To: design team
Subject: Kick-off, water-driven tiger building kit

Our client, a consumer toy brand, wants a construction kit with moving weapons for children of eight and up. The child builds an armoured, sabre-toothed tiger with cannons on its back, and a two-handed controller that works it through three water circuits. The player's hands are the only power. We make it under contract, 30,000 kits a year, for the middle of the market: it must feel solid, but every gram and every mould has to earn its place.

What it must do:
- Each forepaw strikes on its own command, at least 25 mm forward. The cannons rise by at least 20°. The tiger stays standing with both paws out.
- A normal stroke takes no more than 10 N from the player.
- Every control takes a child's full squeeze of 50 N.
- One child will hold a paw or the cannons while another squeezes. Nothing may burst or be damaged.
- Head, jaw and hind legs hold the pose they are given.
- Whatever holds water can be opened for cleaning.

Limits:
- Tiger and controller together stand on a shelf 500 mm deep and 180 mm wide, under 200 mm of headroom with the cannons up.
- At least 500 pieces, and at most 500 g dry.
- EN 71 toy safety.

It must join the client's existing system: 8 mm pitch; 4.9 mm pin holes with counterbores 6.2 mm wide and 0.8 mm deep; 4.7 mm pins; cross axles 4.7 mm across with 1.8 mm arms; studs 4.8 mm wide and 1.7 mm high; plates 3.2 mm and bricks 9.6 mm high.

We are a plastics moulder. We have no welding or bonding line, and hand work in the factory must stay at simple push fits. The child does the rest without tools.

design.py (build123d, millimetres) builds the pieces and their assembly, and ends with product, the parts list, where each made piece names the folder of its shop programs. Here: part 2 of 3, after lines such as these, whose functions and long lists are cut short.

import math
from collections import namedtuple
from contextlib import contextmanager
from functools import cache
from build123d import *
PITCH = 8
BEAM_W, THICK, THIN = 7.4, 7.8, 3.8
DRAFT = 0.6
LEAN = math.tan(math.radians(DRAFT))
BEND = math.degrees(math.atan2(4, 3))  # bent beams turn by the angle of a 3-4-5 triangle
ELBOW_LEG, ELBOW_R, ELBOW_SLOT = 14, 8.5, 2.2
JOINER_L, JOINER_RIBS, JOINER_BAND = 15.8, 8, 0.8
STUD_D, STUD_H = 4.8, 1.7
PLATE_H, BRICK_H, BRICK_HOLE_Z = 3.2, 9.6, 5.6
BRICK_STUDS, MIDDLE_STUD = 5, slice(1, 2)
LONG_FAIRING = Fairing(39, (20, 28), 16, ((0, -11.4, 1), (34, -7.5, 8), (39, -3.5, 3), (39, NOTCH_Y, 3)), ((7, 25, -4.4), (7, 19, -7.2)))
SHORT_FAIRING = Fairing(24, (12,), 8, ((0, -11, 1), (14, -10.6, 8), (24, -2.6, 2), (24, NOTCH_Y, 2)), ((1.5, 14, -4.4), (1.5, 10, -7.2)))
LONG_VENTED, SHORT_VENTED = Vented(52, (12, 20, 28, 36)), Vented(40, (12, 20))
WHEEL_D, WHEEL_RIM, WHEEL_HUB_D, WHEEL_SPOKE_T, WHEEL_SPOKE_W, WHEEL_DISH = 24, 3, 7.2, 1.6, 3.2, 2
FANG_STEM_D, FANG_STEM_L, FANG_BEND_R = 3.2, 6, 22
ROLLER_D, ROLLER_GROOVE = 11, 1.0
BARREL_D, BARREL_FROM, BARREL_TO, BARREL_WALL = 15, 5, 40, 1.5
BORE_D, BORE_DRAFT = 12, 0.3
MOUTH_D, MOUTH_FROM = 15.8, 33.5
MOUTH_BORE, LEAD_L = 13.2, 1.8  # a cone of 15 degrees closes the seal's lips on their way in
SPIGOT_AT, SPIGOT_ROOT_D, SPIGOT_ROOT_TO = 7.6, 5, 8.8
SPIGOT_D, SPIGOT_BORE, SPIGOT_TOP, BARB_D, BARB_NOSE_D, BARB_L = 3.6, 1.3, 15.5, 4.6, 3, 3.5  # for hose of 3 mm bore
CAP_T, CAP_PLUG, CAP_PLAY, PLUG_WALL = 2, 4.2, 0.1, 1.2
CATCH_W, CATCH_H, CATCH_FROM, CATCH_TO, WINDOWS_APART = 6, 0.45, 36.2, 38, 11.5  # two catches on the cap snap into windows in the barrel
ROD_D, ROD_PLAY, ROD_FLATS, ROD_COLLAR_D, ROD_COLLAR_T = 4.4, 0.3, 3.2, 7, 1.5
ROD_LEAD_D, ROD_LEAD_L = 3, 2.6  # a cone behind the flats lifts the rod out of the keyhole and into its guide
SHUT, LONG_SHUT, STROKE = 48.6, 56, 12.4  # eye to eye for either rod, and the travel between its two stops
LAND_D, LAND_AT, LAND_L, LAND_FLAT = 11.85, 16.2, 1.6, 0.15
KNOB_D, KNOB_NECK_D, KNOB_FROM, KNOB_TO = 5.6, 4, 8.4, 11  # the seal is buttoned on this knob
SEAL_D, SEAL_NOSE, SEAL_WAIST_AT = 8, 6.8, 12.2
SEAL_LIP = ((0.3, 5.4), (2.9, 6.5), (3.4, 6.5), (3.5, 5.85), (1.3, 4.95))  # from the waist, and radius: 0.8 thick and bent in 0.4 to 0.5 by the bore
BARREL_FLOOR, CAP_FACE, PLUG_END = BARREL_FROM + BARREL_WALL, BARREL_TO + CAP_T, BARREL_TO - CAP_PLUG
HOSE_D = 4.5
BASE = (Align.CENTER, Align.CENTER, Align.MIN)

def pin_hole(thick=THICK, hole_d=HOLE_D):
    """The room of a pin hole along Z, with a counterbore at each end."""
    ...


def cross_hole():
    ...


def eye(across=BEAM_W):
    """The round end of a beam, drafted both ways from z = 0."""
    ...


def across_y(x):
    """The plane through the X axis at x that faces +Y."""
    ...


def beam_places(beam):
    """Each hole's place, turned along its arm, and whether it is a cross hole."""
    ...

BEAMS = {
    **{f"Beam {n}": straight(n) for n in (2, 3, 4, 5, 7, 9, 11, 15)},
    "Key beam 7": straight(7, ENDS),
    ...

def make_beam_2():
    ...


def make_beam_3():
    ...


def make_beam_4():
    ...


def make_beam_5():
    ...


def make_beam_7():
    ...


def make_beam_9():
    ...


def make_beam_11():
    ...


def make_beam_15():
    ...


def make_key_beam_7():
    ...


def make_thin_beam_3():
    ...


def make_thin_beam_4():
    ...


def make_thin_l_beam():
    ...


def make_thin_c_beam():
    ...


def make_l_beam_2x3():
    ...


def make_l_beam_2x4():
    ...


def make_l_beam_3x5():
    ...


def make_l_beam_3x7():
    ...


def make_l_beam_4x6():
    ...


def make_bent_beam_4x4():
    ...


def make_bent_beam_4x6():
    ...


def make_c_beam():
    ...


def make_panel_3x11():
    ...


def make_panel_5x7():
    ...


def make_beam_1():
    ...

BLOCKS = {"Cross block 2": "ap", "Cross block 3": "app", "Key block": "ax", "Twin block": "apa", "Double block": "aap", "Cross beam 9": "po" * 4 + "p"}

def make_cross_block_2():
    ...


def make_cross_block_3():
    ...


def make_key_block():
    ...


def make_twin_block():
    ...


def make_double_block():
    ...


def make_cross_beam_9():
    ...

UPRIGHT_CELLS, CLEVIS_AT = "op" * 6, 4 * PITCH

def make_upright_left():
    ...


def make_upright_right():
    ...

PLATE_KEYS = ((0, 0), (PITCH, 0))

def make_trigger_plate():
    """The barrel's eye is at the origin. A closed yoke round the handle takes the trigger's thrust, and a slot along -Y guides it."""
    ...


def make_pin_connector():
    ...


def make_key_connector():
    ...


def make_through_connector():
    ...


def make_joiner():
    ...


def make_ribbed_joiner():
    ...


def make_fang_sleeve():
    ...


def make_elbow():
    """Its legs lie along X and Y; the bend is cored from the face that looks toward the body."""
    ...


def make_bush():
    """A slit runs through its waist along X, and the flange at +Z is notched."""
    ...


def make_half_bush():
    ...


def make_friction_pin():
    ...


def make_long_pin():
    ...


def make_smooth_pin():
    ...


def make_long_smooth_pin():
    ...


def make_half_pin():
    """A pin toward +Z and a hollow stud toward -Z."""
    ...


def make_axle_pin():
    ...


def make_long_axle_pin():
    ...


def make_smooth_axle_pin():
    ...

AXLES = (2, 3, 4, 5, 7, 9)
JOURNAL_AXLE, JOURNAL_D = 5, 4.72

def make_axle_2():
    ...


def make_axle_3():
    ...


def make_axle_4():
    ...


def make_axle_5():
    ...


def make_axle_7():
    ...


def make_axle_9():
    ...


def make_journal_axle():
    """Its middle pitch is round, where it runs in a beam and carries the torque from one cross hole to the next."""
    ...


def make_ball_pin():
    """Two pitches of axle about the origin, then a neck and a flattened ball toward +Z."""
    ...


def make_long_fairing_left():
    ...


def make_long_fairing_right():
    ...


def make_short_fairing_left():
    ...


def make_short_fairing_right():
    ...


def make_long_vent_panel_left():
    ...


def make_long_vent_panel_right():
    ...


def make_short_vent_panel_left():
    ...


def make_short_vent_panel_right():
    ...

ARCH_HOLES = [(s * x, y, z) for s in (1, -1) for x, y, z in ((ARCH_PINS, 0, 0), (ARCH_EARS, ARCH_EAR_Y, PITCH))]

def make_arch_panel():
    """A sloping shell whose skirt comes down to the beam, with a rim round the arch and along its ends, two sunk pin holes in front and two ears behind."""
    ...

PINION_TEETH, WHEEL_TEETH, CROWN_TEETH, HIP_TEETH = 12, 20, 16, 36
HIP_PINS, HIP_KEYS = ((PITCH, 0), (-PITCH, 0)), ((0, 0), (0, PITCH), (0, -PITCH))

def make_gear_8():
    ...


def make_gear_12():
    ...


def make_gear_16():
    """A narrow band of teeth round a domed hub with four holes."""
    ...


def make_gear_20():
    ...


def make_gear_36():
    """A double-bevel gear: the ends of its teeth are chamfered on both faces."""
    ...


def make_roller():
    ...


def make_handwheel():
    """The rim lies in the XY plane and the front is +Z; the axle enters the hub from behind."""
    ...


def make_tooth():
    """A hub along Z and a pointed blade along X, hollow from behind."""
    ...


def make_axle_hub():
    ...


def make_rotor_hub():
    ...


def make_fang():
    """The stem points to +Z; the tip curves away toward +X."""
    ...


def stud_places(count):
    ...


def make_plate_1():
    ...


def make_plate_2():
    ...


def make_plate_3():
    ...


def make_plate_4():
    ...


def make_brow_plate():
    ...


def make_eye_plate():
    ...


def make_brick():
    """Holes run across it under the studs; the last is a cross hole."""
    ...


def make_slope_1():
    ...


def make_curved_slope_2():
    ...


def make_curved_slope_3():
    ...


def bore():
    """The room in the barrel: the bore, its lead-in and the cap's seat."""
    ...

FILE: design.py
def make_barrel():
    """The eye is at the origin and the hose spigot points to +Y. Two windows in the mouth take the cap's catches."""
    boss, hole, inside, barb = eye(), pin_hole(), bore(), SPIGOT_TOP - BARB_L
    with BuildPart() as piece:
        add(boss)
        with BuildSketch():
            Rectangle(BARREL_FROM + 1, BEAM_W - 1, align=(Align.MIN, Align.CENTER))
        extrude(amount=THICK / 2 - 0.2, both=True, taper=1)
        with BuildSketch():
            Polygon((BARREL_FROM - 0.2, 0), (BARREL_FROM, BARREL_D / 2), (MOUTH_FROM - 0.5, BARREL_D / 2), (MOUTH_FROM, MOUTH_D / 2), (BARREL_TO, MOUTH_D / 2), (BARREL_TO, 0), align=None)
        revolve(axis=Axis.X)
        with BuildSketch():
            with Locations((SPIGOT_AT, 0)):
                Polygon((0, 0), (SPIGOT_ROOT_D / 2, 0), (SPIGOT_ROOT_D / 2, SPIGOT_ROOT_TO), (SPIGOT_D / 2, SPIGOT_ROOT_TO), (SPIGOT_D / 2, barb), (BARB_D / 2, barb),
                        (BARB_NOSE_D / 2, SPIGOT_TOP), (0, SPIGOT_TOP), align=None)
        revolve(axis=Axis((SPIGOT_AT, 0, 0), (0, 1, 0)))
        add(inside, mode=Mode.SUBTRACT)
        with BuildSketch(across_y(SPIGOT_AT).offset(SPIGOT_TOP)):
            Circle(SPIGOT_BORE / 2)
        extrude(amount=BORE_D / 2 - 1 - SPIGOT_TOP, taper=DRAFT, mode=Mode.SUBTRACT)
        with BuildSketch():
            with Locations(((CATCH_FROM + CATCH_TO) / 2, 0)):
                with GridLocations(0, WINDOWS_APART + PITCH, 1, 2):
                    Rectangle(CATCH_TO - CATCH_FROM + CAP_PLAY, PITCH)
        extrude(amount=PITCH, both=True, taper=-DRAFT, mode=Mode.SUBTRACT)
        add(hole, mode=Mode.SUBTRACT)
    return piece.part


def make_cylinder_cap():
    """Its plug points to -Z, with a catch at each end of X. The keyhole passes over the rod's flats, and vents and drains the dry side."""
    plug, guide, hook = (MOUTH_BORE - CAP_PLAY) / 2, (ROD_D + ROD_PLAY) / 2, CATCH_TO - BARREL_TO
    with BuildPart() as catches:
        with BuildSketch(Plane.XZ):
            Polygon((plug - PLUG_WALL / 2, hook), (MOUTH_BORE / 2 + CATCH_H, hook), (MOUTH_BORE / 2 + CATCH_H, hook - 0.3), (plug - 0.1, CATCH_FROM - BARREL_TO), (plug - PLUG_WALL / 2, CATCH_FROM - BARREL_TO), align=None)
        revolve(axis=Axis.Z)
        Box(MOUTH_D, CATCH_W, 2 * CAP_PLUG, mode=Mode.INTERSECT)
    with BuildPart() as notches:
        with BuildSketch():
            Rectangle(2 * MOUTH_D, CATCH_W + 4 * CAP_PLAY)
            Circle(plug - 0.1, mode=Mode.SUBTRACT)
        extrude(amount=CAP_T)
    with BuildPart() as piece:
        with BuildSketch(Plane.XZ):
            Polygon((guide, 0), (plug - PLUG_WALL - CAP_PLUG * LEAN, 0), (plug - PLUG_WALL, -CAP_PLUG), (plug - 0.2, -CAP_PLUG), (plug - CAP_PLUG * LEAN, 0.4 - CAP_PLUG), (plug, 0),
                    (MOUTH_D / 2, 0), (MOUTH_D / 2 - 0.3, CAP_T), (guide + CAP_T * LEAN, CAP_T), align=None)
        revolve(axis=Axis.Z)
        add(notches.part, mode=Mode.SUBTRACT)
        add(catches.part)
        for wide, deep in ((ROD_FLATS + ROD_PLAY, CAP_T), (ROD_D + ROD_PLAY, -CAP_PLUG)):
            with BuildSketch():
                Rectangle(wide, MOUTH_D, align=(Align.CENTER, Align.MAX))
            extrude(amount=deep, taper=-DRAFT, mode=Mode.SUBTRACT)
    return piece.part


def knob():
    """Along and radius, from the nose of the rod's knob to the land behind it."""
    return [(KNOB_FROM, 0), (KNOB_FROM, KNOB_NECK_D / 2 - 0.3), (KNOB_TO - 0.8, KNOB_D / 2), (KNOB_TO, KNOB_D / 2), (KNOB_TO, KNOB_NECK_D / 2), (LAND_AT, KNOB_NECK_D / 2)]


def make_seal():
    """A plunger as in a syringe, along Z and run in silicone grease. The water presses one lip to the bore, and on the way back the air presses the other."""
    r, lip = SEAL_D / 2, [*SEAL_LIP, (SEAL_LIP[-1][0], SEAL_D / 2)]
    outside = [(SEAL_NOSE, 0), (SEAL_NOSE, r - 0.5), (SEAL_NOSE + 0.5, r), *[(SEAL_WAIST_AT - x, y) for x, y in lip[::-1]], *[(SEAL_WAIST_AT + x, y) for x, y in lip], (LAND_AT, r)]
    with BuildPart() as piece:
        with BuildSketch(Plane.XZ):
            Polygon(*[(y, x) for x, y in outside + knob()[::-1]], align=None)
        revolve(axis=Axis.Z)
    return piece.part


def rod_of(shut):
    """The eye is at the origin, with a cross hole; the rod points to -X. The collar stops it on the cap going in, and the second land coming out."""
    boss, hole, r, stop = eye(), cross_hole(), ROD_D / 2, PLUG_END - STROKE
    flats = CAP_T + ROD_PLAY + ROD_LEAD_L

    def disc(start, long, d):
        return [(start, r), (start + 0.05, d / 2), (start + long - 0.05, d / 2), (start + long, r)]

    profile = knob() + disc(LAND_AT, LAND_L, LAND_D)[1:] + disc(stop - LAND_L, LAND_L, LAND_D) + disc(CAP_FACE, ROD_COLLAR_T, ROD_COLLAR_D) + [(shut, r), (shut, 0)]
    with BuildPart() as piece:
        add(boss)
        with BuildSketch():
            Polygon(*[(x - shut, y) for x, y in profile], align=None)
        revolve(axis=Axis.X)
        with BuildSketch():  # flats for the cap's keyhole, and flats that keep the mould's seam off the bore
            with Locations((CAP_FACE - shut, 0)):
                with GridLocations(0, ROD_FLATS + PITCH, 1, 2):
                    Rectangle(flats, PITCH, align=(Align.MAX, Align.CENTER))
            with GridLocations(0, LAND_D - 2 * LAND_FLAT + PITCH, 1, 2):
                Rectangle(2 * shut, PITCH)
        extrude(amount=PITCH, both=True, mode=Mode.SUBTRACT)
        with Locations(Plane.YZ.offset(CAP_FACE - flats - shut).rotated((90, 0, 0))):
            Cone(r, ROD_LEAD_D / 2, ROD_LEAD_L, align=BASE)
        add(hole, mode=Mode.SUBTRACT)
    return piece.part


def make_rod():
    return rod_of(SHUT)


def make_long_rod():
    return rod_of(LONG_SHUT)


# ---------------------------------------------------------------- where each piece takes or gives a pin, an axle or a stud
Seat = namedtuple("Seat", "a b kind")  # from a to b, in the piece's own coordinates
ALONG_X, ALONG_Y, ALONG_Z = Vector(1, 0, 0), Vector(0, 1, 0), Vector(0, 0, 1)
FITS = {("pin", "round"): "snap", ("axle", "cross"): "press", ("stud", "cup"): "press", ("axle", "round"): None}


def seat(kind, at, axis, length=PITCH):
    return Seat(Vector(at) - axis * length / 2, Vector(at) + axis * length / 2, kind)


def shank(kind, start, end):
    return Seat(ALONG_Z * start * PITCH, ALONG_Z * end * PITCH, kind)


def studded(count, high=None, studs=slice(None)):
    cups = [seat("cup", (x, y, STUD_H / 2), ALONG_Z, STUD_H) for x, y in stud_places(count)]
    return cups + [seat("stud", (x, y, high + STUD_H / 2), ALONG_Z, STUD_H) for x, y in stud_places(count if high else 0)[studs]]


def celled(cells):
    return [seat("round" if c in "po" else "cross", (i * PITCH, 0, 0), ALONG_Z if c in "px" else ALONG_Y) for i, c in enumerate(cells)]


ROUND, KEYED = seat("round", (0, 0, 0), ALONG_Z), seat("cross", (0, 0, 0), ALONG_Z)
SOCKET = seat("cross", (PITCH, 0, 0), ALONG_X)
PANELS = {"Long fairing": LONG_FAIRING, "Short fairing": SHORT_FAIRING, "Long vent panel": LONG_VENTED, "Short vent panel": SHORT_VENTED}
SEATS = {
    **{name: [seat("cross" if keyed else "round", p.origin, ALONG_Z, b.thick) for p, keyed in beam_places(b)] for name, b in BEAMS.items()},
    **{name: celled(cells) for name, cells in BLOCKS.items()},
    **{f"Upright {hand}": celled(UPRIGHT_CELLS) + [seat("round", (x, y * way, z), ALONG_Y) for x, y, z in ((0, PITCH, 0), (CLEVIS_AT, 0, PITCH), (CLEVIS_AT, 2 * PITCH, PITCH))]
       for hand, way in (("left", 1), ("right", -1))},
    **{f"{name} {hand}": [seat("cross", (PITCH / 2, 0, 0), ALONG_X), *[seat("round", (x, 0, 0), ALONG_Y) for x in form.holes]] for name, form in PANELS.items() for hand in ("left", "right")},
    **{f"Axle {n}": [shank("axle", -n / 2, n / 2)] for n in AXLES},
    **{f"Plate {n}": studded(n, PLATE_H) for n in (1, 2, 3, 4)},
    **dict.fromkeys(("Beam 1", "Roller", "Barrel"), [ROUND]),
    **dict.fromkeys(("Bush", "Gear 8", "Gear 16", "Tooth", "Rod", "Long rod"), [KEYED]),
    **dict.fromkeys(("Half bush", "Gear 12", "Gear 20"), [shank("cross", -0.25, 0.25)]),
    **dict.fromkeys(("Joiner", "Ribbed joiner"), [shank("cross", -1, 1)]),
    **dict.fromkeys(("Friction pin", "Smooth pin"), [shank("pin", -1, 1)]),
    **dict.fromkeys(("Long pin", "Long smooth pin"), [shank("pin", -1.5, 1.5)]),
    **dict.fromkeys(("Axle pin", "Smooth axle pin"), [shank("axle", -1, 0), shank("pin", 0, 1)]),
    **dict.fromkeys(("Cylinder cap", "Seal"), []),
    "Trigger plate": [seat("cross", at, ALONG_Z, THIN) for at in PLATE_KEYS],
    "Journal axle": [shank("axle", -JOURNAL_AXLE / 2, JOURNAL_AXLE / 2)],
    "Long axle pin": [shank("axle", -1.5, 0.5), shank("pin", 0.5, 1.5)],
    "Half pin": [shank("pin", 0, 1)],
    "Ball pin": [shank("axle", -1, 1)],
    "Pin connector": [ROUND, SOCKET],
    "Key connector": [KEYED, SOCKET],
    "Through connector": [KEYED, SOCKET, seat("cross", (-PITCH, 0, 0), ALONG_X)],
    "Elbow": [seat("cross", way * (ELBOW_LEG - PITCH / 2), way) for way in (ALONG_X, ALONG_Y)],
    "Fang sleeve": [shank("cross", 0, 1), shank("cup", -1, 0)],
    "Fang": [shank("stud", 0, FANG_STEM_L / PITCH)],
    "Arch panel": [seat("round", at, ALONG_Z) for at in ARCH_HOLES],
    "Gear 36": [*[seat("round", at, ALONG_Z) for at in HIP_PINS], *[seat("cross", at, ALONG_Z) for at in HIP_KEYS]],
    "Handwheel": [shank("cross", -0.5 - WHEEL_DISH / PITCH, -WHEEL_DISH / PITCH)],
    "Axle hub": [ROUND, seat("axle", (PITCH, 0, 0), ALONG_X)],
    "Rotor hub": [KEYED, *[seat("axle", way * PITCH, way) for way in (ALONG_X.rotate(Axis.Z, a) for a in (0, 120, 240))]],
    "Eye plate": studded(1, PLATE_H),
    "Brow plate": studded(3, PLATE_H, MIDDLE_STUD),
    "Brick": studded(BRICK_STUDS, BRICK_H) + [seat("cross" if i == BRICK_STUDS - 1 else "round", (i * PITCH, 0, BRICK_HOLE_Z), ALONG_Y) for i in range(BRICK_STUDS)],
    "Slope 1": studded(1),
    "Curved slope 2": studded(2),
    "Curved slope 3": studded(3),
}

# ---------------------------------------------------------------- the building instructions
# Places count in pitches within a frame. OUT is away from the centre plane, so one instruction builds either side.
OUT, IN, BACK, FORE, UP, DOWN = ALONG_X, -ALONG_X, ALONG_Y, -ALONG_Y, ALONG_Z, -ALONG_Z
SIDES = {1: "left", -1: "right"}
Copy = namedtuple("Copy", "name piece place body seats")
Fit = namedtuple("Fit", "shank hole axis middle")
WaterCylinder = namedtuple("WaterCylinder", "barrel rod body port spigot face")  # port: on the axis, under the spigot; face: on the seal, in the water


class Kit:
    """Records each copy, what it plugs into, and the way that it comes."""

    def __init__(self):
        self.copies, self.fits, self.joins, self.steps = [], [], [], []
        self.frame, self.side, self.body, self.first = Location(), 1, "torso", 0

    @contextmanager
    def on(self, frame=None, side=None, body=None):
        before = self.frame, self.side, self.body
        self.frame, self.side = frame or self.frame, side or self.side
        self.body = body.format(SIDES[self.side]) if body else self.body
        yield
        self.frame, self.side, self.body = before

    @contextmanager
    def aside(self, name, come, travel=3 * PITCH):
        """A group that is built by itself, then put on."""
        name, come, before = name.format(SIDES[self.side]), self.way(come), (self.steps, self.first)
        self.steps, self.first = [], len(self.copies)
        yield
        steps, (self.steps, self.first) = self.steps, before
        self.steps += [{"group": name, "steps": steps}, {"put": [f"@{name}"], "from": plain(come), "travel": travel}]

    def point(self, at):
        x, y, z = (self.frame * Pos(Vector(at) * PITCH)).position
        return Vector(self.side * x, y, z)

    def way(self, way):
        return (self.point(way) - self.point((0, 0, 0))).normalized()

    def put(self, piece, at, x, z=None, y=None, come=None, travel=None):
        """Adds a copy with its own X and Z (or Y) along the given ways, and returns its name."""
        x = self.way(x)
        place = Plane(self.point(at), x_dir=x, z_dir=self.way(z) if y is None else x.cross(self.way(y))).location
        seats = [Seat((place * Pos(a)).position, (place * Pos(b)).position, kind) for a, b, kind in SEATS[mould_of(piece)]]
        copy = Copy(f"{piece}-{sum(c.piece == piece for c in self.copies) + 1}", piece, place, self.body, [(tuple((s.a + s.b) / 2), s) for s in seats])
        fits = [fit for other in self.copies for pair in ((copy, other), (other, copy)) for fit in self.plugged(*pair)]
        here = {c.name for c in self.copies[self.first:]}
        step, meets = {"put": [copy.name]}, [f for f in fits if {f.shank.name, f.hole.name} & here]
        if come is not None or meets:
            way = self.way(come) if come is not None else self.free_way(copy, meets)
            step.update({"from": plain(way), "travel": travel or self.free_travel(copy, meets, way)})
        self.copies.append(copy)
        self.fits += fits
        self.steps.append(step)
        return copy.name

    def plugged(self, male, female):
        for centre, (a, b, kind) in male.seats:
            if kind in ("pin", "axle", "stud"):
                for middle, (c, d, hollow) in female.seats:
                    if hollow in ("round", "cross", "cup") and math.dist(centre, middle) < 4.5 * PITCH:
                        axis, length = (b - a).normalized(), (b - a).length
                        low, high = sorted(((c - a).dot(axis), (d - a).dot(axis)))
                        if max((p - a).cross(axis).length for p in (c, d)) < 0.05 and min(high, length) - max(low, 0) > 1:
                            join = [male.name, female.name, FITS[kind, hollow]]
                            if join[2] and male.body == female.body:
                                self.joins.append(join)
                            yield Fit(male, female, axis, Vector(middle))

    def free_way(self, copy, meets):
        """A pin comes from the side where it stands out; a piece comes over the pin's free end."""
        pin, axis = meets[0].shank, meets[0].axis
        if mould_of(pin.piece) in STUDDED:
            return axis if copy is not pin else -axis
        taken = [f.middle for f in (meets if pin is copy else self.fits) if f.shank is pin and f.axis.cross(axis).length < 0.1] or [pin.place.position]
        lead = ((pin.place.position if pin is copy else meets[0].middle) - sum(taken, Vector()) / len(taken)).dot(axis)
        return axis if lead > (0.1 if pin is copy else -0.1) else -axis

    def free_travel(self, copy, meets, way):
        """Far enough to draw clear of all that it plugs into."""
        spans = [[p.dot(way) for _, s in f.shank.seats for p in s[:2] if (p - f.middle).cross(way).length < 0.1] for f in meets]
        needs = [f.middle.dot(way) - min(s) if f.shank is copy else max(s) - f.middle.dot(way) for f, s in zip(meets, spans) if s]
        return round(max(needs, default=2 * PITCH) + PITCH / 2 + 1)


STUDDED = ("Plate 1", "Plate 2", "Plate 3", "Plate 4", "Eye plate", "Brow plate", "Brick")
kit = Kit()
put, on, aside = kit.put, kit.on, kit.aside
joints, stops, loops, couples, paws, named, cylinders = [], [], [], [], [], {}, {}


def plain(vector):
    return [round(v, 4) + 0.0 for v in vector]


def mould_of(piece):
    """A piece's name ends in its colour."""
    return piece.rpartition(" ")[0]


def beam(piece, at, run, holes=OUT, **more):
    """A beam, block or connector from its first hole."""
    return put(piece, at, run, holes, **more)


def bent(piece, corner, first, second, **more):
    return put(piece, corner, first, y=second, **more)


def pin(piece, at, axis=OUT, arms=None, **more):
    """A pin, axle, bush or gear by its middle; axis is the way of a long pin's long end and of an axle pin's pin."""
    return put(piece, at, arms or (UP if abs(axis.Z) < 0.5 else OUT), axis, **more)


def panel(kind, colour, at, along, face, edge, **more):
    """A fairing by its socket's mouth; the hand follows from where its straight edge is to lie."""
    hand = "left" if kit.way(along).cross(kit.way(edge)).dot(kit.way(face)) > 0 else "right"
    return put(f"{kind} {hand} {colour}", at, along, face, **more)


def tilted(frame, y, z, angle):
    """A frame at y, z pitches in another, turned about X."""
    return frame * Pos(0, y * PITCH, z * PITCH) * Rot(angle, 0, 0)


def hinge(name, parent, at, axis=ALONG_X, **more):
    """A hinge that moves the body of the same name."""
    name, parent = name.format(SIDES[kit.side]), parent.format(SIDES[kit.side])
    joints.append({"name": name, "type": "hinge", "on": parent, "moves": name, "at": plain(kit.point(at)), "axis": plain(axis), **more})
    return name


def cylinder(name, base, tip, spigot, come, swings_on, pushes=None, shut=SHUT):
    """A water cylinder from its barrel's eye to its rod's eye, which pushes a lever or runs in a slot. It snaps together, and opens again to be cleaned or greased."""
    name, base, way = name.format(SIDES[kit.side]), Vector(base), (Vector(tip) - Vector(base)).normalized()
    out = (Vector(tip) - base).length * PITCH - shut
    side = (spigot - way * spigot.dot(way)).normalized()
    holder, mover, axis = f"{name} barrel", f"{name} rod", kit.way(way).cross(kit.way(side))

    def spot(mm):
        return base + way * (mm / PITCH)

    with aside(name, come):
        with on(body=mover):
            rod = put("Rod black" if shut == SHUT else "Long rod black", tip, way, y=side)
        with on(body=holder):
            cap = put("Cylinder cap teal", spot(BARREL_TO), side, way)
            kit.steps[-1]["path"] = [plain(move * far) for move, far in ((kit.way(way), out), (axis, 2 * PITCH)) if far > ROD_PLAY]
        with on(body=mover):
            seal = put("Seal black", spot(out), side, way, come=-way, travel=LAND_AT)
        with on(body=holder):
            barrel = put("Barrel teal", base, way, y=side, come=-way, travel=BARREL_TO)
    kit.joins += [[cap, barrel, "snap"], [seal, rod, "snap"]]
    hinge(holder, swings_on, base, axis)
    loop = {"at": plain(kit.point(tip)), "axis": plain(axis)}
    if pushes:
        loops.append({"between": [mover, pushes.format(SIDES[kit.side])], **loop})
    else:
        loops.append({"between": [swings_on.format(SIDES[kit.side]), mover], "type": "slot", "along": plain(kit.way(way)), **loop})
    travel = [-TRAVEL, 0] if out > STROKE / 2 else [0, TRAVEL]
    joints.append({"name": name, "type": "slide", "on": holder, "moves": mover, "at": plain(kit.point(spot(BARREL_TO))), "axis": plain(kit.way(way)), "range": travel, "holds_by": [seal, barrel]})
    stops.extend({"joint": name, "at": end, "between": [rod, cap]} for end in travel)
    cylinders[name] = WaterCylinder(barrel, rod, holder, kit.point(spot(SPIGOT_AT)), kit.way(side), kit.point(spot(SPIGOT_AT + out)) + kit.way(side) * SEAL_D / 2)
    return way


# The frames. The tiger's lattice starts on its shoulder axis; the controller's on its front beam.
SHOULDER_Y = -252
FOOT_DROP, FOOT_ARM = 8 * PITCH, 3 * PITCH
SHOULDER_Z = FOOT_DROP + FOOT_ARM * math.cos(math.radians(BEND)) + ROLLER_D / 2
HEAD_NOD, JAW_DROP, THIGH_LEAN, FOOT_SLOPE, SHIN_LEAN = 20, 6, 39, 16, 31
ROTOR_TURN = -23
HOCK = (7, -5)

# Each lever that a cylinder works: its pivot, the rod's eye and the barrel's eye
Linkage = namedtuple("Linkage", "pivot eye base")
MASTER = Linkage((9, 3, 0), (8, 3, 4), (1, 3, 1))
SHOULDER = Linkage((1, 0, 0), (1, 1, -3), (1, 7, -2))
CANNON = Linkage((0, 9, 3), (0, 9, 5), (0, 16, 5))


def swing(linkage, stroke):
    """How far the lever turns when its cylinder grows by stroke."""
    arm, span, drawn = math.dist(linkage.pivot, linkage.eye), math.dist(linkage.pivot, linkage.base), math.dist(linkage.eye, linkage.base)
    before, after = (math.degrees(math.acos((arm**2 + span**2 - length**2) / (2 * arm * span))) for length in (drawn, drawn + stroke / PITCH))
    return round(after - before, 1)


# Each circuit is filled with its master right out and its slave home, as drawn. All six cylinders have one stroke, so a master and its slave reach their stops together, either way
TRAVEL = round(STROKE - 0.1, 1)
NECK_RANGE, JAW_RANGE, WRIST_RANGE, HIP_RANGE, HOCK_RANGE = [-55, 52], [-3, 153], [-118, 2], [-35, 219], [-2, 130.5]
TORSO = Pos(0, SHOULDER_Y, SHOULDER_Z)
HEAD = tilted(TORSO, -4, 0, HEAD_NOD)
JAW = tilted(HEAD, 0, -3, JAW_DROP - HEAD_NOD)
ARM = tilted(TORSO, -3, 0, BEND - 90)
THIGH = tilted(TORSO, 11, 2, -THIGH_LEAN)
TOE = Vector(0, -3 * math.sin(math.radians(BEND)), -2 - 3 * math.cos(math.radians(BEND)))
HOCK_Z = tilted(THIGH, *HOCK, 0).position.Z
HOCK_TURN = math.degrees(math.atan2(-TOE.Y, -TOE.Z) - math.acos((HOCK_Z - BEAM_W / 2) / (TOE.length * PITCH)))  # sets the toe on the floor
LOWER_LEG = tilted(THIGH, *HOCK, THIGH_LEAN + HOCK_TURN)
HIND_FOOT = tilted(THIGH, *HOCK, THIGH_LEAN + FOOT_SLOPE)
SHIN = tilted(HIND_FOOT, -4.5, -1, -FOOT_SLOPE - SHIN_LEAN)
THIGH_FRONT = tilted(THIGH, -1, -5, THIGH_LEAN)
CONTROLLER = Pos(0, PITCH / 2, BEAM_W / 2)
SLANT = Vector(0, -math.sin(math.radians(BEND)), -math.cos(math.radians(BEND)))  # forward and down, along a bent beam's other arm
ARM_RUN = Vector(0, SLANT.Z, SLANT.Y)


def each_side(instruction):
    for side in SIDES:
        with on(side=side):
            instruction()


def keel():
    bent("Panel 3x11 black", (0, 3, 0), BACK, UP)
    for y in (6, 11):
        pin("Long pin blue", (0, y, 0))
    with on(side=-1):
        beam("Beam 15 black", (1, -1, 0), BACK)
    with aside("post foot", OUT):
        beam("Cross block 3 black", (0, 0, 0), BACK)
        pin("Long pin blue", (0, 1, 0))
    beam("Beam 15 black", (1, -1, 0), BACK)
    pin("Axle 7 grey", (0, 2, 0))


def flank():
    """One side of the torso. The shoulder's cylinder and crank lie under the belly"""
    for y in (7, 13):
        pin("Friction pin black", (1.5, y, 0))
    for y in (3, 4):
        pin("Long pin black", (2, y, 0))
    beam("Beam 5 black", (2, 1, 0), BACK)
    bent("Panel 5x7 black", (2, 7, -2), BACK, UP)
    bent("C beam black", (3, 3, -1), BACK, UP)
    with on(body="{} shoulder"):
        bent("L beam 2x4 black", (2, 0, -3), UP, BACK, come=OUT)
        pin("Journal axle steel", (3, 0, 0))
    way = cylinder("{} shoulder slave", SHOULDER.base, SHOULDER.eye, DOWN, DOWN, "torso", "{} shoulder")
    with on(body="{} shoulder slave rod"):
        pin("Axle 3 black", Vector(SHOULDER.eye) + OUT, arms=way, come=OUT)
        pin("Bush black", Vector(SHOULDER.eye) + 2 * OUT, arms=way)
    pin("Friction pin black", (2.5, 1, 0))
    hinge("{} shoulder", "torso", (3, 0, 0), -ALONG_X, range=[0, swing(SHOULDER, TRAVEL)])


def belly_axle():
    """One axle through both side panels holds both barrels. With it and a rod's axle drawn, a slave drops out below."""
    middle = Vector(SHOULDER.base) + IN
    pin("Bush black", middle, come=DOWN, travel=2 * PITCH)
    pin("Axle 5 black", middle, come=OUT)


def top_beam():
    """The thin L beam holds the back cylinder's eye. It is keyed on two axles that run through both top beams"""
    bent("Thin L beam black", (0.75, 16, 3), FORE, UP, come=OUT)
    beam("Thin beam 4 black", (1.25, 11, 3), BACK, come=OUT)
    beam("Beam 7 black", (2, 7, 3), BACK, come=OUT)


def haunch():
    """The hip gear and the tie that hold the top beam on the side panel."""
    for y in (10, 12):
        pin("Friction pin black", (2.5, y, 2))
    pin("Axle pin blue", (2.5, 8, 2), IN)
    pin("Axle pin blue", (2.5, 11, 3), IN)
    pin("Friction pin black", (2.5, 8, 3))
    pin("Gear 36 slate", (3, 11, 2), arms=BACK)
    with aside("{} tie", OUT):
        pin("Axle 2 black", (2.5, 8, 4))
        for x in (2.75, 3.25):
            beam("Thin beam 3 black", (x, 8, 2), UP, come=OUT)
        beam("Key connector black", (2, 8, 4), FORE, come=IN)
    with aside("{} rear ball", FORE):
        pin("Ball pin orange", (2, 6.5, 4), FORE)
        pin("Bush black", (2, 6, 4), FORE, come=BACK)


def spine():
    beam("Key beam 7 grey", (1.5, 10, 5), BACK)
    pin("Half bush grey", (2.25, 16, 5))
    pin("Axle 2 slate", (2, 10, 5))
    pin("Friction pin black", (2, 11, 5))
    pin("Axle pin blue", (2, 12, 5), IN)
    for x in (2.25, 2.75):
        beam("Thin beam 3 grey", (x, 10, 5), BACK)


def deck():
    """The back cylinder pushes two cranks; a pinion beside each lifts the cannon arm"""
    pin("Axle 5 black", (0, 12, 3))
    top_beam()
    pin("Axle 5 black", (0, 13, 3), come=OUT)
    with on(body="cannon crank"):
        with aside("crank shaft", IN, 6 * PITCH):
            pin("Axle 5 steel", CANNON.pivot)
            pin("Bush black", CANNON.pivot)
            beam("Thin beam 4 grey", (0.75, 9, 3), UP, come=OUT)
            with on(body="back slave rod"):
                pin("Axle 2 black", CANNON.eye)
            cylinder("back slave", CANNON.base, CANNON.eye, DOWN, IN, "torso", "cannon crank", LONG_SHUT)
            beam("Thin beam 4 grey", (-0.75, 9, 3), UP, come=IN)
            pinions = [pin("Gear 12 slate", (x, 9, 3)) for x in (-1.25, 1.25)]
    with on(body="cannon mount"):
        with aside("cannon arm", IN, 6 * PITCH):
            pin("Axle 5 steel", (0, 7, 3))
            bent("L beam 3x7 black", (0, 1, 3), BACK, UP)
            each_side(lambda: pin("Half bush black", (0.75, 7, 3), come=OUT))
            wheels = [pin("Gear 20 slate", (x, 7, 3)) for x in (-1.25, 1.25)]
    with on(side=-1):
        top_beam()
    pin("Axle 5 grey", CANNON.base)
    each_side(spine)
    turn, ratio = swing(CANNON, TRAVEL), PINION_TEETH / WHEEL_TEETH
    hinge("cannon crank", "torso", CANNON.pivot, ALONG_X, range=[0, turn])
    hinge("cannon mount", "torso", (0, 7, 3), -ALONG_X, range=[0, round(turn * ratio, 1)])
    couples.append({"follows": "cannon mount", "drive": "cannon crank", "ratio": ratio, "between": [wheels[0], pinions[0]]})  # the second pair shares the load


def armour():
    panel("Short vent panel", "amber", (0.5, 0, 2), OUT, UP, BACK)
    pin("Long axle pin blue", (3, 1, 2), FORE)
    beam("Cross block 2 orange", (3, 1, 2), IN, UP)
    panel("Short fairing", "orange", (3, 1.5, 2), BACK, UP, IN)


def armour_post():
    """A post on the keel carries the amber armour over both shoulders."""
    pin("Axle 2 black", (0, 0, 0.5), UP)
    beam("Through connector black", (0, 0, 2), UP)
    pin("Axle 3 green", (0, 0, 2))
    pin("Axle 2 black", (0, 0, 3.5), UP)
    pin("Joiner black", (0, 0, 4.5), UP)
    each_side(armour)


def cannon():
    with aside("{} spike", OUT, 5 * PITCH):
        beam("Key block slate", (1, 1, 6), DOWN)
        pin("Axle 4 black", (1, 1, 6), FORE)
        pin("Half bush grey", (1, 0.25, 6), FORE)
        pin("Half bush grey", (1, 1.75, 6), BACK)
        put("Tooth grey", (1, -0.5, 6), UP, FORE)
    with aside("{} ball", OUT, 4 * PITCH):
        pin("Ball pin orange", (2, 0.5, 4), FORE)
        beam("Cross block 2 black", (2, 0, 4), OUT, UP, come=BACK)
        beam("Key block black", (2, 1, 4), UP, come=BACK)
    with aside("{} barrel", OUT):
        beam("Key block grey", (3, 1, 6), DOWN)
        pin("Axle 4 black", (3, 1, 6), FORE)
        pin("Bush grey", (3, 0, 6), FORE)
        put("Handwheel grey", (3, -1 - WHEEL_DISH / PITCH, 6), OUT * kit.side, FORE)
        pin("Half bush grey", (3, 1.75, 6), BACK)
        panel("Long fairing", "grey", (3, 2, 6), BACK, OUT, UP)
    pin("Gear 16 white", (4, 1, 5))


def cannons():
    """All of the weapon is keyed on one cross axle in the cannon arm."""
    pin("Axle 9 blue", (0, 1, 5))
    each_side(cannon)
    beam("Twin block grey", (-1, 2.5, 6), OUT, UP)
    first = OUT.rotate(Axis.Z, ROTOR_TURN)
    pin("Axle pin blue", (0, 2.5, 6.5), DOWN, arms=first)
    with aside("rotor", UP):
        put("Rotor hub grey", (0, 2.5, 7), first, UP)
        for turn in (0, 120, 240):
            way = first.rotate(Axis.Z, turn)
            put("Tooth yellow", Vector(0, 2.5, 7) + way, way.rotate(Axis.Z, 90), way)


def studs(piece, x, y, plates, run=FORE):
    """A studded piece, so many plates above the brick."""
    return put(piece, (x, y, (BRICK_H - BRICK_HOLE_Z + plates * PLATE_H) / PITCH), run, UP)

def skull():
    put("Brick orange", (0, -2, -BRICK_HOLE_Z / PITCH), FORE, UP)
    studs("Plate 2 orange", 0, -2, 0)
    studs("Plate 4 orange", 0, -4, 0)
    put("Plate 3 orange", (-1, -7, (BRICK_H - BRICK_HOLE_Z - PLATE_H) / PITCH), OUT, UP, come=DOWN)
    each_side(lambda: studs("Slope 1 orange", 1, -7, 0))
    studs("Plate 3 orange", 0, -2, 1)
    studs("Plate 3 orange", 0, -5, 1)
    studs("Curved slope 2 orange", 0, -6, 2)
    studs("Plate 1 orange", 0, -5, 2)
    studs("Slope 1 white", 0, -5, 3)
    studs("Plate 2 orange", 0, -2, 2)
    studs("Plate 3 orange", -1, -4, 2, OUT)
    studs("Plate 3 orange", 0, -2, 3)
    each_side(lambda: studs("Eye plate green", 1, -4, 3))
    studs("Plate 2 orange", 0, -2, 4)
    studs("Brow plate orange", -1, -4, 4, OUT)
    studs("Curved slope 3 white", 0, -2, 5)


def cheekbone():
    bent("L beam 3x5 orange", (1, 0, 0), FORE, DOWN)


def face():
    """One side of the head: muzzle, cheek, brow, fang and ruff."""
    beam("Beam 1 orange", (1, -5, 0), FORE)
    with aside("{} fang", OUT):
        beam("Pin connector orange", (2, -6, 0), IN, UP)
        pin("Axle pin blue", (2, -6, -0.5), UP, come=DOWN)
        pin("Fang sleeve grey", (2, -6, -1.5), UP)
        put("Fang white", (2, -6, -1.5 - JOINER_L / 2 / PITCH), BACK, UP)
    with aside("{} muzzle", OUT):
        beam("Pin connector orange", (1, 0, 1), FORE)
        pin("Axle 2 tan", (1, -1.5, 1), FORE)
        pin("Joiner orange", (1, -2.5, 1), FORE)
        pin("Axle 3 tan", (1, -4, 1), FORE)
        panel("Short fairing", "orange", (1, -4.5, 1), FORE, UP, IN)
    with aside("{} cheek", OUT):
        beam("Pin connector orange", (1, 0, 2), FORE)
        pin("Axle 2 tan", (1, -1.5, 2), FORE)
        beam("Pin connector orange", (1, -3, 2), BACK)
        pin("Friction pin black", (1.5, -3, 2))
        with aside("{} cheek blade", OUT):
            panel("Short fairing", "orange", (2, -1.5, 2), FORE, UP, IN)
            pin("Axle 2 tan", (2, -1.5, 2), FORE)
            beam("Pin connector orange", (2, 0, 2), FORE)
    with aside("{} brow", OUT):
        beam("Pin connector orange", (1, 0, 3), FORE)
        pin("Axle 2 red", (1, -1.5, 3), FORE)
        panel("Short fairing", "orange", (1, -1.5, 3), FORE, DOWN, IN)
    pin("Friction pin black", (1.5, -2, 0))
    pin("Long pin blue", (2, -1, 0))
    named[f"{SIDES[kit.side]} temple"] = beam("Beam 3 orange", (2, 0, 0), FORE)
    with aside("{} ruff", OUT):
        beam("Cross block 2 orange", (3, -1, -1), UP)
        pin("Axle 2 red", (3, -1.5, -1), FORE)
        panel("Short fairing", "orange", (3, -1.5, -1), FORE, IN, UP)
        pin("Friction pin black", (3, -3, -0.5), UP)
        panel("Short fairing", "orange", (3, -1.5, 0), FORE, IN, DOWN)


def jaw_side():
    with aside("{} jaw side", OUT):
        beam("Pin connector orange", (1, 0, 0), FORE)
        pin("Axle 2 red", (1, -1.5, 0), FORE)
        panel("Short fairing", "orange", (1, -1.5, 0), FORE, DOWN, IN)


def head():
    """The head nods on two friction pins between the neck beams, and the jaw turns on a third"""
    with on(side=-1):
        neck_beam()
    with on(HEAD, body="neck"), aside("head", OUT):
        skull()
        pin("Long pin black", (0, -3, 0))
        pin("Long pin blue", (0, -5, 0))
        pin("Axle 3 red", (0, -6, 0))
        with on(side=-1):
            cheekbone()
        with aside("nape", OUT):
            nape = beam("Beam 7 orange", (0, 0, 3), DOWN)
            for z in (-2, -1, 1, 2, 3):
                pin("Long pin black", (0, 0, z))
        cheekbone()
        with on(JAW, body="jaw"):
            pivot = pin("Long pin blue", (0, 0, 0))
            with on(side=-1):
                jaw_side()
            with aside("chin", OUT):
                bent("L beam 2x4 orange", (0, -3, 0), FORE, UP)
                for y, colour in ((-3, "black"), (-5, "blue")):
                    pin(f"Long pin {colour}", (0, y, 0))
                pin("Axle 3 red", (0, -6, 0))
                each_side(lambda: beam("Beam 2 orange", (1, -5, 0), FORE))
            jaw_side()
            hinge("jaw", "neck", (0, 0, 0), range=JAW_RANGE, holds_by=[pivot, nape])
        each_side(face)
    neck_beam()
    hinge("neck", "torso", (0, -4, 0), range=NECK_RANGE, holds_by=[named["left neck pin"], named["left temple"]])


def neck_beam():
    with aside("{} neck beam", OUT):
        beam("Key beam 7 orange", (3, -4, 0), BACK)
        named[f"{SIDES[kit.side]} neck pin"] = pin("Axle pin tan", (2.5, -4, 0), IN)


def foreleg():
    """The lower half is a strut that is fast to the torso and stands on a roller, so the tiger stays up while a paw strikes."""
    with on(body="{} shoulder"):
        bent("Bent beam 4x6 orange", (4, -3, 0), ARM_RUN, BACK)
    pin("Friction pin black", (3.5, 3, -2))
    pin("Axle pin blue", (3.5, 4, -2), IN)
    with aside("{} foreleg", OUT):
        bent("L beam 3x7 orange", (4, -2, -2), BACK, DOWN)
        for y, z in ((0, -2), (-2, -3), (2, -2)):
            pin("Friction pin black", (4.5, y, z))
        pin("Axle pin black", (4.5, -2, -4))
        beam("Beam 5 orange", (5, -2, -3), DOWN)
        beam("Beam 3 orange", (5, 0, -2), UP)  # it hangs on the end of the shoulder's axle and steadies the strut
        with aside("{} fin", OUT):
            beam("Cross block 2 orange", (5, 3, -2), FORE)
            pin("Axle pin blue", (5, 3, -2.5), DOWN)
            panel("Short vent panel", "amber", (5, 0.5, -3), BACK, OUT, UP)
        pin("Long axle pin blue", (5, 1, -2), IN)
        pin("Bush orange", (5, 1, -2))
        pin("Gear 16 white", (6, 1, -2))
        pin("Axle pin blue", (4.5, -2, -5), come=IN)
        pin("Friction pin blue", (4.5, -2, -6), come=IN)
        bent("Bent beam 4x4 grey", (4, -2, -8), UP, SLANT)
        toe = Vector(0, -2, -8) + SLANT * 3
        pin("Smooth axle pin tan", toe + OUT * 4.5, arms=SLANT)
        with on(body="{} roller"):
            pin("Roller black", toe + OUT * 5)
        hinge("{} roller", "torso", toe + OUT * 5)


def upper_arm():
    """The arched panel, the amber blades and the paw that hangs on the lower blade."""
    with on(ARM, body="{} shoulder"):
        pin("Axle 2 red", (4.5, 0, -5))
        pin("Bush orange", (5, 0, -5))
        for z in (0, -4):
            pin("Friction pin black", (4.5, 0, z))
        put("Arch panel orange", (5, 0, -2), BACK.cross(OUT) * kit.side, OUT)
        with aside("{} blades", OUT):
            pin("Axle 3 tan", (7, 2, -2), UP)
            pin("Gear 16 white", (7, 2, -2), UP)
            panel("Long fairing", "amber", (7, 2, -1.5), UP, FORE, IN)
            blade = panel("Long fairing", "amber", (7, 2, -2.5), DOWN, FORE, IN)
            for z in (2, 1, -5):
                pin("Friction pin black", (6.5, 2, z), come=IN)
            beam("Beam 1 orange", (6, 2, 2), BACK)
            with on(body="{} wrist"), aside("{} paw", IN):
                pivot = paw()
        with on(body="{} wrist"):
            pin("Gear 8 slate", (5, 2, -6))
        hinge("{} wrist", "{} shoulder", (6, 2, -6), range=WRIST_RANGE, holds_by=[pivot, blade])


def paw():
    beam("Double block grey", (6, 3, -4), BACK)
    pin("Half pin blue", (6.5, 5, -4), IN)
    pin("Axle 3 red", (6, 3, -5), DOWN)
    pin("Bush grey", (6, 3, -5), DOWN)
    beam("Key block grey", (6, 3, -6), FORE)
    pivot = pin("Long axle pin blue", (6, 2, -6), come=OUT)
    pin("Axle 2 red", (6, 4, -4.5), DOWN)
    with aside("{} toes", DOWN):
        claw = panel("Long fairing", "grey", (6, 4, -4.5), DOWN, OUT, FORE)
        paws.append({"on": claw, "at": plain(kit.point((6, 4, -4.5 - LONG_FAIRING.length / PITCH))), "payload_kg": 0})
        pin("Axle pin blue", (6, 3.5, -7), BACK)
        beam("Cross block 2 grey", (6, 3, -7), DOWN)
        pin("Friction pin black", (5.5, 3, -8), come=IN)
        panel("Short fairing", "grey", (5, 3, -6.5), DOWN, FORE, OUT)
        pin("Axle 2 red", (5, 3, -6.5), DOWN)
    return pivot


def thigh():
    """The amber guard carries the thigh's blades, and hangs on an axle behind the knee."""
    panel("Long vent panel", "amber", (5, 4.5, -3.5), FORE, OUT, UP)
    for y in (0, 1, 2):
        pin("Axle pin blue", (5, y, -3), DOWN)
    pin("Ribbed joiner turquoise", (5, 1, -2), UP)
    with aside("{} thigh blades", UP):
        pin("Long axle pin blue", (5, 1, 0.5), BACK)
        pin("Gear 16 white", (5, 1, 0.5), BACK, come=FORE)
        panel("Long fairing", "orange", (5, 0, -3), UP, OUT, BACK)
        panel("Long fairing", "orange", (5, 2, -3), UP, OUT, FORE)
    pin("Axle 2 red", (5, 4.5, -3.5), BACK)
    beam("Key block orange", (5, 5, -3.5), IN, UP)
    pin("Axle 4 black", (4, 5, -3.5), UP)
    pin("Half bush black", (4, 5, -4.25), UP)
    beam("Cross block 2 orange", (4, 5, -5), FORE)
    pin("Bush orange", (4, 5, -2.5), UP)
    elbow((4, 5, ELBOW_LEG / PITCH - 2), DOWN, FORE)


def hind_leg():
    """Hip and hock are friction pins, posed by hand; the tiger's weight bends the hock toward its stop."""
    hip = pin("Axle pin blue", (3.5, 11, 2))
    with on(THIGH, body="{} hip"), aside("{} hind leg", OUT):
        tibia = beam("Beam 9 black", (3, -1, -5), BACK)
        for y in (-1, 0, 3, 4):
            pin("Friction pin black", (3.5, y, -5))
        femur = bent("L beam 4x6 black", (4, 0, -5), UP, BACK)
        with on(THIGH_FRONT), aside("{} thigh front", OUT):
            panel("Long fairing", "orange", (4, 0, 3.5), DOWN, FORE, IN)
            pin("Axle 2 red", (4, 0, 3.5), UP)
            elbow((4, 0, 3.5 + ELBOW_LEG / PITCH), DOWN, BACK)
        with aside("{} thigh", OUT):
            thigh()
        with on(LOWER_LEG, body="{} hock"):
            hock = pin("Long pin blue", (4, 0, 0))
            bent("Bent beam 4x4 orange", (4, 0, -2), UP, SLANT)
            with on(HIND_FOOT), aside("{} hind foot", OUT):
                beam("Pin connector orange", (5, 0, 0), DOWN)
                pin("Axle pin blue", (5, 0, -1.5), DOWN)
                panel("Long fairing", "grey", (5, -3.5, -2), BACK, OUT, UP)
                pin("Axle pin blue", (5, -1, -1.5), DOWN)
                put("Tooth orange", (5, -1, -1), FORE, UP)
                pin("Axle 3 tan", (5, -4, -2), FORE)
                pin("Half bush orange", (5, -3.75, -2), FORE)
                beam("Cross block 2 orange", (5, -4.5, -2), UP)
                pin("Half bush orange", (5, -5.25, -2), FORE)
                pin("Friction pin black", (4.5, -4.5, -1), come=IN)
                with on(SHIN), aside("{} shin", IN):
                    panel("Long fairing", "orange", (4, 0, 2.5), DOWN, FORE, OUT)
                    pin("Axle 2 red", (4, 0, 2.5), UP)
                    beam("Cross block 2 orange", (4, 0, 3), FORE)
                    pin("Friction pin blue", (4.5, -1, 3))
                    beam("Beam 1 orange", (5, -1, 3), FORE)
        hinge("{} hip", "torso", (4, 0, 0), range=HIP_RANGE, lifted=True, holds_by=[hip, femur])
        hinge("{} hock", "{} hip", (3, *HOCK), range=HOCK_RANGE, lifted=True, holds_by=[hock, tibia])


def elbow(corner, one, other):
    """Its cored face looks toward the body."""
    first, second = (one, other) if kit.way(one).cross(kit.way(other)).dot(kit.way(OUT)) > 0 else (other, one)
    return bent("Elbow orange", corner, first, second)


def base_side():
    pin("Long pin blue", (1, 1, 0), BACK)
    pin("Friction pin black", (7, 0.5, 0), BACK)
    beam("Beam 9 black", (1, 0, 0), OUT, BACK)


def handle():
    """A lever between two bearings on the base; its clevis pushes the master's rod."""
    lever, side = "{} handle", SIDES[kit.side]
    pin("Smooth pin tan", (9, 0.5, 0), BACK, come=BACK)
    with on(body=lever), aside(lever, BACK):
        beam("Beam 11 black", (9, 1, 0), UP, BACK)
        pin("Long pin blue", (9, 1, 2), BACK, come=FORE)
        pin("Long pin black", (9, 1, 4), BACK)
        pin("Friction pin black", (9, 1.5, 8), BACK)
        if side == "right":
            pin("Long pin black", (9, 1, 6), BACK)
            pin("Friction pin black", (9, 1.5, 10), BACK)
        else:
            pin("Friction pin black", (9, 1.5, 6), BACK)
            pin("Long axle pin black", (9, 1, 10), BACK, come=BACK)
        bent("C beam black", (9, 0, 3), IN, UP)
        for z in (2, 4):
            pin("Friction pin blue", (8, 0.5, z), BACK)
        beam("Beam 3 black", (8, 1, 2), UP, BACK)
        beam(f"Upright {side} black", (9, 2, 0), UP, IN, come=BACK)
        trigger() if side == "right" else finger_rest()
        pin("Friction pin black", (8.5, 2, 11))
        panel("Long vent panel", "black", (8, 3.5, 11), FORE, UP, OUT)
        for y in (1, 0, -1):
            pin("Friction pin black", (8.5, y, 11))
            beam("Beam 1 black", (9, y, 11), FORE)
        put("Axle hub black", (8, 4, 11), FORE, UP)
        inward = (Vector(MASTER.base) - Vector(MASTER.eye)).normalized()
        way = cylinder("{} master", MASTER.base, MASTER.eye, UP, inward, "torso", lever)
        with on(body="{} master rod"):
            pin("Axle 3 black", MASTER.eye, BACK, arms=way, come=BACK)
    pin("Long smooth pin tan", MASTER.pivot, FORE, come=BACK)
    hinge(lever, "torso", MASTER.pivot, FORE * kit.side, range=[0, -swing(MASTER, -TRAVEL)])


def finger_rest():
    with aside("finger rest", FORE):
        beam("Key connector black", (9, 0, 10), IN, BACK)
        pin("Axle 2 black", (7.5, 0, 10))
        pin("Bush black", (7, 0, 10))
    pin("Friction pin black", (8.5, 2, 9), come=IN)
    beam("Beam 1 black", (8, 2, 9), UP)


def trigger():
    """The third master lies between two plates that are yoked round the handle. The finger goes into the trigger's bow and works it both ways"""
    base = Vector(7, 3, 9)
    tip, post = base + FORE * (SHUT + TRAVEL) / PITCH, base + OUT
    beam("Beam 2 black", (9, 0, 6), UP, BACK)
    pin("Friction pin black", (8.5, 2, 7), come=IN)
    beam("Cross block 2 black", (8, 3, 7), FORE, OUT)
    with aside("trigger", UP, 5 * PITCH):
        cylinder("trigger master", base, tip, IN, IN, "{} handle")
        with on(body="trigger master rod"):
            pin("Axle 3 black", tip, UP)
            bent("Thin C beam black", tip + IN + DOWN * 0.75, OUT, FORE, come=DOWN)
            for piece in ("Axle 2 black", "Bush black"):
                pin(piece, tip + FORE * 3, UP, come=UP)
            bent("Thin C beam black", tip + IN + UP * 0.75, OUT, FORE, come=UP)
        pin("Axle 3 black", base, UP)
        for way in (UP, DOWN):
            pin("Half bush black", base + way * 0.75, UP, come=way)
            bent("Trigger plate black", base + way * 1.25, OUT, BACK, come=way)
        pin("Axle 4 black", post + DOWN / 2, UP, come=UP)
    pin("Long pin black", (9, -1, 7), FORE)
    beam("Beam 1 black", (9, -1, 7), UP, BACK)
    with aside("trigger guard", FORE):
        bent("L beam 3x5 black", (5, -2, 7), OUT, UP)
        pin("Long pin black", (5, -1, 7), BACK)
        pin("Friction pin blue", (5, -1.5, 8), BACK)
        bent("L beam 2x4 black", (5, -1, 7), UP, OUT)
        beam("Beam 2 black", (5, 0, 7), UP, BACK)
        pin("Long pin black", (5, 1, 8), BACK, come=BACK)
        for y in (1, 2):
            beam("Beam 1 black", (5, y, 8), UP, BACK)


def back_wall():
    """The rear half of the base. Two beams side by side bear the handles' thrust"""
    beam("Beam 15 black", (-7, 5, 0), OUT, BACK)

    def pins():
        pin("Friction pin blue", (1, 4.5, 0), BACK)
        for x in (4, 5):
            pin("Long pin black", (x, 6, 0), BACK, come=BACK)
        for x in (3, 6):
            pin("Long pin black", (x, 5, 0), FORE, come=BACK)
        pin("Long pin black", (7, 4, 0), FORE, come=FORE)
        beam("Beam 1 black", (3, 4, 0), OUT, BACK)

    def post():
        with aside("{} post", BACK):
            bent("L beam 2x3 black", (4, 7, 0), UP, OUT)
            pin("Long pin black", (4, 6, 1), FORE, come=FORE)
            pin("Axle pin black", (4, 6.5, 2), FORE)
            beam("Beam 3 black", (4, 6, 1), UP, BACK)
        pin("Friction pin black", (4, 5.5, 3), FORE)
        beam("Beam 4 black", (4, 5, 3), OUT, BACK)
        pin("Friction pin blue", (6, 5.5, 3), BACK)
        beam("Beam 1 black" if kit.side > 0 else "Beam 1 orange", (6, 6, 3), OUT, BACK)
        with aside("{} rear bearing", FORE):
            beam("Beam 4 black", (6, 4, 0), OUT, BACK)
            pin("Long pin black", (8, 4, 0), FORE, come=BACK)
            beam("Beam 2 black", (7, 3, 0), OUT, BACK, come=FORE)
            beam("Beam 2 black", (8, 5, 0), OUT, BACK, come=BACK)

    each_side(pins)
    beam("Beam 15 black", (-7, 6, 0), OUT, BACK)
    each_side(post)
    with aside("wall", FORE):
        beam("Cross beam 9 black", (-4, 5, 1), OUT, BACK)
        for x in (-3, 3):
            pin("Long pin black", (x, 5, 2), UP)
        for z in (2, 3):
            beam("Beam 7 black", (-3, 5, z), OUT, UP)


def controller():
    with on(CONTROLLER):
        beam("Beam 15 black", (-7, 1, 0), OUT, BACK, come=UP)
        each_side(base_side)
        bent("C beam black", (0, 2, 1), DOWN, OUT)
        each_side(lambda: pin("Long smooth pin tan", (1, 3, 1), BACK))
        each_side(handle)
        pin("Axle 3 black", (0, 3, 1), BACK)
        pin("Bush black", (0, 3, 1), BACK)
        bent("C beam black", (0, 4, 1), DOWN, OUT)
        with aside("back wall", BACK):
            back_wall()


def build():
    with on(TORSO):
        keel()
        each_side(flank)
        belly_axle()
        with aside("deck", UP):
            deck()
        each_side(haunch)
        armour_post()
        with on(body="cannon mount"):
            cannons()
        head()
        for part in (foreleg, upper_arm, hind_leg):
            each_side(part)
    controller()


FINISHES = {"black": "#1c1c1e plastic", "orange": "#f57c14 plastic", "grey": "#b4b4b6 plastic", "slate": "#4b4b4e plastic", "blue": "#1282c8 plastic",
            "tan": "#d7c88c plastic", "red": "#d21e14 plastic", "white": "white plastic", "yellow": "#f0e11e plastic", "green": "#148c50 plastic",
            "turquoise": "#14b4b4 plastic", "amber": "clear #f09600 plastic", "teal": "clear #00aaaa plastic",
            "steel": "#c8cacc metal"}


def material_of(piece):
    """The amber panels are a clear grade of ABS, from the same moulds as the others."""
    mould = mould_of(piece)
    if piece.endswith("teal"):
        return "PC"
    if piece.endswith("steel"):
        return "stainless steel"  # 17-4 PH, metal injection moulded
    if mould == "Beam 11" or mould.startswith("Upright"):  # the handles' main beams
        return "PA6 GF30"
    if mould.endswith((" pin", " axle")) or mould.startswith(("Axle", "Gear")):
        return "PA6" if mould == f"Gear {WHEEL_TEETH}" else "acetal (POM)"
    return {"Fang": "TPE", "Seal": "rubber EPDM"}.get(mould, "ABS")


def entry_of(piece):
    mould, colour = piece.rsplit(" ", 1)
    entry = {"folder": mould.lower().replace(" ", "_"), "material": material_of(piece), "finish": "black rubber" if mould == "Seal" else FINISHES[colour]}
    if any(s.kind == "pin" for s in SEATS[mould]):
        entry["flexible"] = True  # the slit prongs, with walls of 0.8 mm, spring; the axle half of an axle pin does not
    return entry


def places(piece):
    return [copy.place for copy in kit.copies if copy.piece == piece]


# The water circuits are the only supply. Each is one closed hose of soft PVC, 3 x 4.5, from a master to its slave.
# The builder pumps each cylinder under water until no air comes, and builds it in full: a master right out, a slave home. Each hose is run full and pushed on to both spigots.
# Left handle to left shoulder, trigger to right shoulder
CIRCUITS = {"left master": "left shoulder slave", "trigger master": "right shoulder slave", "right master": "back slave"}
HOSE_WAYS = {
    "left master": [(7, 21, 38), (6, 8, 44), (7, -10, 45), (9, -28, 41), (11, -45, 34), (12, -65, 27), (12, -90, 24), (9, -130, 25), (7, -165, 25), (8, -188, 31), (8, -200, 46)],
    "trigger master": [(-31, 14, 72), (-17, -4, 63), (-11, -18, 54), (-9, -36, 47), (-8, -54, 41), (-7, -75, 35), (-7, -105, 38), (-8, -140, 44), (-8, -165, 38), (-8, -186, 34), (-8, -198, 42)],
    "right master": [(-5, 23, 39), (-3, 12, 47), (-2, -2, 51), (-1, -24, 54), (1, -46, 55), (1, -62, 58), (2, -82, 68), (1, -105, 81), (0, -122, 91), (0, -130, 101)],
}
WATER_D, WORKING_BAR = 1, 1.3
BLOCKED_BAR = 3.2  # with a paw or the cannons held, the hose (Shore A 60) swells by the whole stroke's 1.4 ml at this pressure; the master's collar takes the rest of the hand's force
GRIP_NEWTONS = 50  # a child's full squeeze, on a handle or the trigger
STRIKE = TRAVEL - 0.2


def on_spigot(name, out, way=1):
    end = cylinders[name]
    return [end.body, plain(end.port + end.spigot * out), plain(end.spigot * way)]


def hose_way(master):
    return [["right handle" if master == "trigger master" and i == 0 else "torso", list(point)] for i, point in enumerate(HOSE_WAYS[master])]


def hose(master):
    return {"d": HOSE_D, "finish": FINISHES["turquoise"], "through": [on_spigot(master, SPIGOT_TOP), *hose_way(master), on_spigot(CIRCUITS[master], SPIGOT_TOP, -1)]}


def water(master):
    slave, inside = CIRCUITS[master], (BORE_D + SEAL_D) / 4
    first, last = ([f"{name} rod", plain(cylinders[name].face)] for name in (master, slave))
    return {"d": WATER_D, "finish": "clear", "through": [first, on_spigot(master, inside), *hose(master)["through"], on_spigot(slave, inside, -1), last]}


def drive(slave):
    """The bore's push, working and blocked. It draws back by suction, up to 11 N against 2 N of seal drag and weight, and the power is the player's hand"""
    rated, peak = (round(bar / 10 * math.pi * BORE_D**2 / 4) for bar in (WORKING_BAR, BLOCKED_BAR))
    return {"joint": slave, "by": [cylinders[slave].barrel, cylinders[slave].rod], "rated": rated, "peak": peak, "speed": 50}


def flow(name):
    end = cylinders[name]
    return {"of": "water", "bar": WORKING_BAR, "in": plain(end.port + end.spigot * (SPIGOT_TOP - 1)), "out": plain(end.port + end.spigot * (BORE_D + SEAL_D) / 4), "bore": 1}


if __name__ == "__main__":
    build()
    arch_panel = make_arch_panel()
    axle_2 = make_axle_2()
    axle_3 = make_axle_3()
    axle_4 = make_axle_4()
    axle_5 = make_axle_5()
    axle_7 = make_axle_7()
    axle_9 = make_axle_9()
    axle_hub = make_axle_hub()
    axle_pin = make_axle_pin()
    ball_pin = make_ball_pin()
    barrel = make_barrel()
    beam_1 = make_beam_1()
    beam_11 = make_beam_11()
    beam_15 = make_beam_15()
    beam_2 = make_beam_2()
    beam_3 = make_beam_3()
    beam_4 = make_beam_4()
    beam_5 = make_beam_5()
    beam_7 = make_beam_7()
    beam_9 = make_beam_9()
    bent_beam_4x4 = make_bent_beam_4x4()
    bent_beam_4x6 = make_bent_beam_4x6()
    brick = make_brick()
    brow_plate = make_brow_plate()
    bush = make_bush()
    c_beam = make_c_beam()
    cross_beam_9 = make_cross_beam_9()
    cross_block_2 = make_cross_block_2()
    cross_block_3 = make_cross_block_3()
    curved_slope_2 = make_curved_slope_2()
    curved_slope_3 = make_curved_slope_3()
    cylinder_cap = make_cylinder_cap()
    double_block = make_double_block()
    elbow_piece = make_elbow()
    eye_plate = make_eye_plate()
    fang = make_fang()
    fang_sleeve = make_fang_sleeve()
    friction_pin = make_friction_pin()
    gear_12 = make_gear_12()
    gear_16 = make_gear_16()
    gear_20 = make_gear_20()
    gear_36 = make_gear_36()
    gear_8 = make_gear_8()
    half_bush = make_half_bush()
    half_pin = make_half_pin()
    handwheel = make_handwheel()
    joiner = make_joiner()
    journal_axle = make_journal_axle()
    key_beam_7 = make_key_beam_7()
    key_block = make_key_block()
    key_connector = make_key_connector()
    l_beam_2x3 = make_l_beam_2x3()
    l_beam_2x4 = make_l_beam_2x4()
    l_beam_3x5 = make_l_beam_3x5()
    l_beam_3x7 = make_l_beam_3x7()
    l_beam_4x6 = make_l_beam_4x6()
    long_axle_pin = make_long_axle_pin()
    long_fairing_left = make_long_fairing_left()
    long_fairing_right = make_long_fairing_right()
    long_pin = make_long_pin()
    long_rod = make_long_rod()
    long_smooth_pin = make_long_smooth_pin()
    long_vent_panel_left = make_long_vent_panel_left()
    long_vent_panel_right = make_long_vent_panel_right()
    panel_3x11 = make_panel_3x11()
    panel_5x7 = make_panel_5x7()
    pin_connector = make_pin_connector()
    plate_1 = make_plate_1()
    plate_2 = make_plate_2()
    plate_3 = make_plate_3()
    plate_4 = make_plate_4()
    ribbed_joiner = make_ribbed_joiner()
    rod = make_rod()
    roller = make_roller()
    rotor_hub = make_rotor_hub()
    seal = make_seal()
    short_fairing_left = make_short_fairing_left()
    short_fairing_right = make_short_fairing_right()
    short_vent_panel_left = make_short_vent_panel_left()
    short_vent_panel_right = make_short_vent_panel_right()
    slope_1 = make_slope_1()
    smooth_axle_pin = make_smooth_axle_pin()
    smooth_pin = make_smooth_pin()
    thin_beam_3 = make_thin_beam_3()
    thin_beam_4 = make_thin_beam_4()
    thin_c_beam = make_thin_c_beam()
    thin_l_beam = make_thin_l_beam()
    through_connector = make_through_connector()
    tooth = make_tooth()
    trigger_plate = make_trigger_plate()
    twin_block = make_twin_block()
    upright_left = make_upright_left()
    upright_right = make_upright_right()
    assembly = Compound(children=[
        *[place * arch_panel for place in places("Arch panel orange")],  # Arch panel orange
        *[place * axle_2 for place in places("Axle 2 black")],  # Axle 2 black
        *[place * axle_2 for place in places("Axle 2 red")],  # Axle 2 red
        *[place * axle_2 for place in places("Axle 2 slate")],  # Axle 2 slate
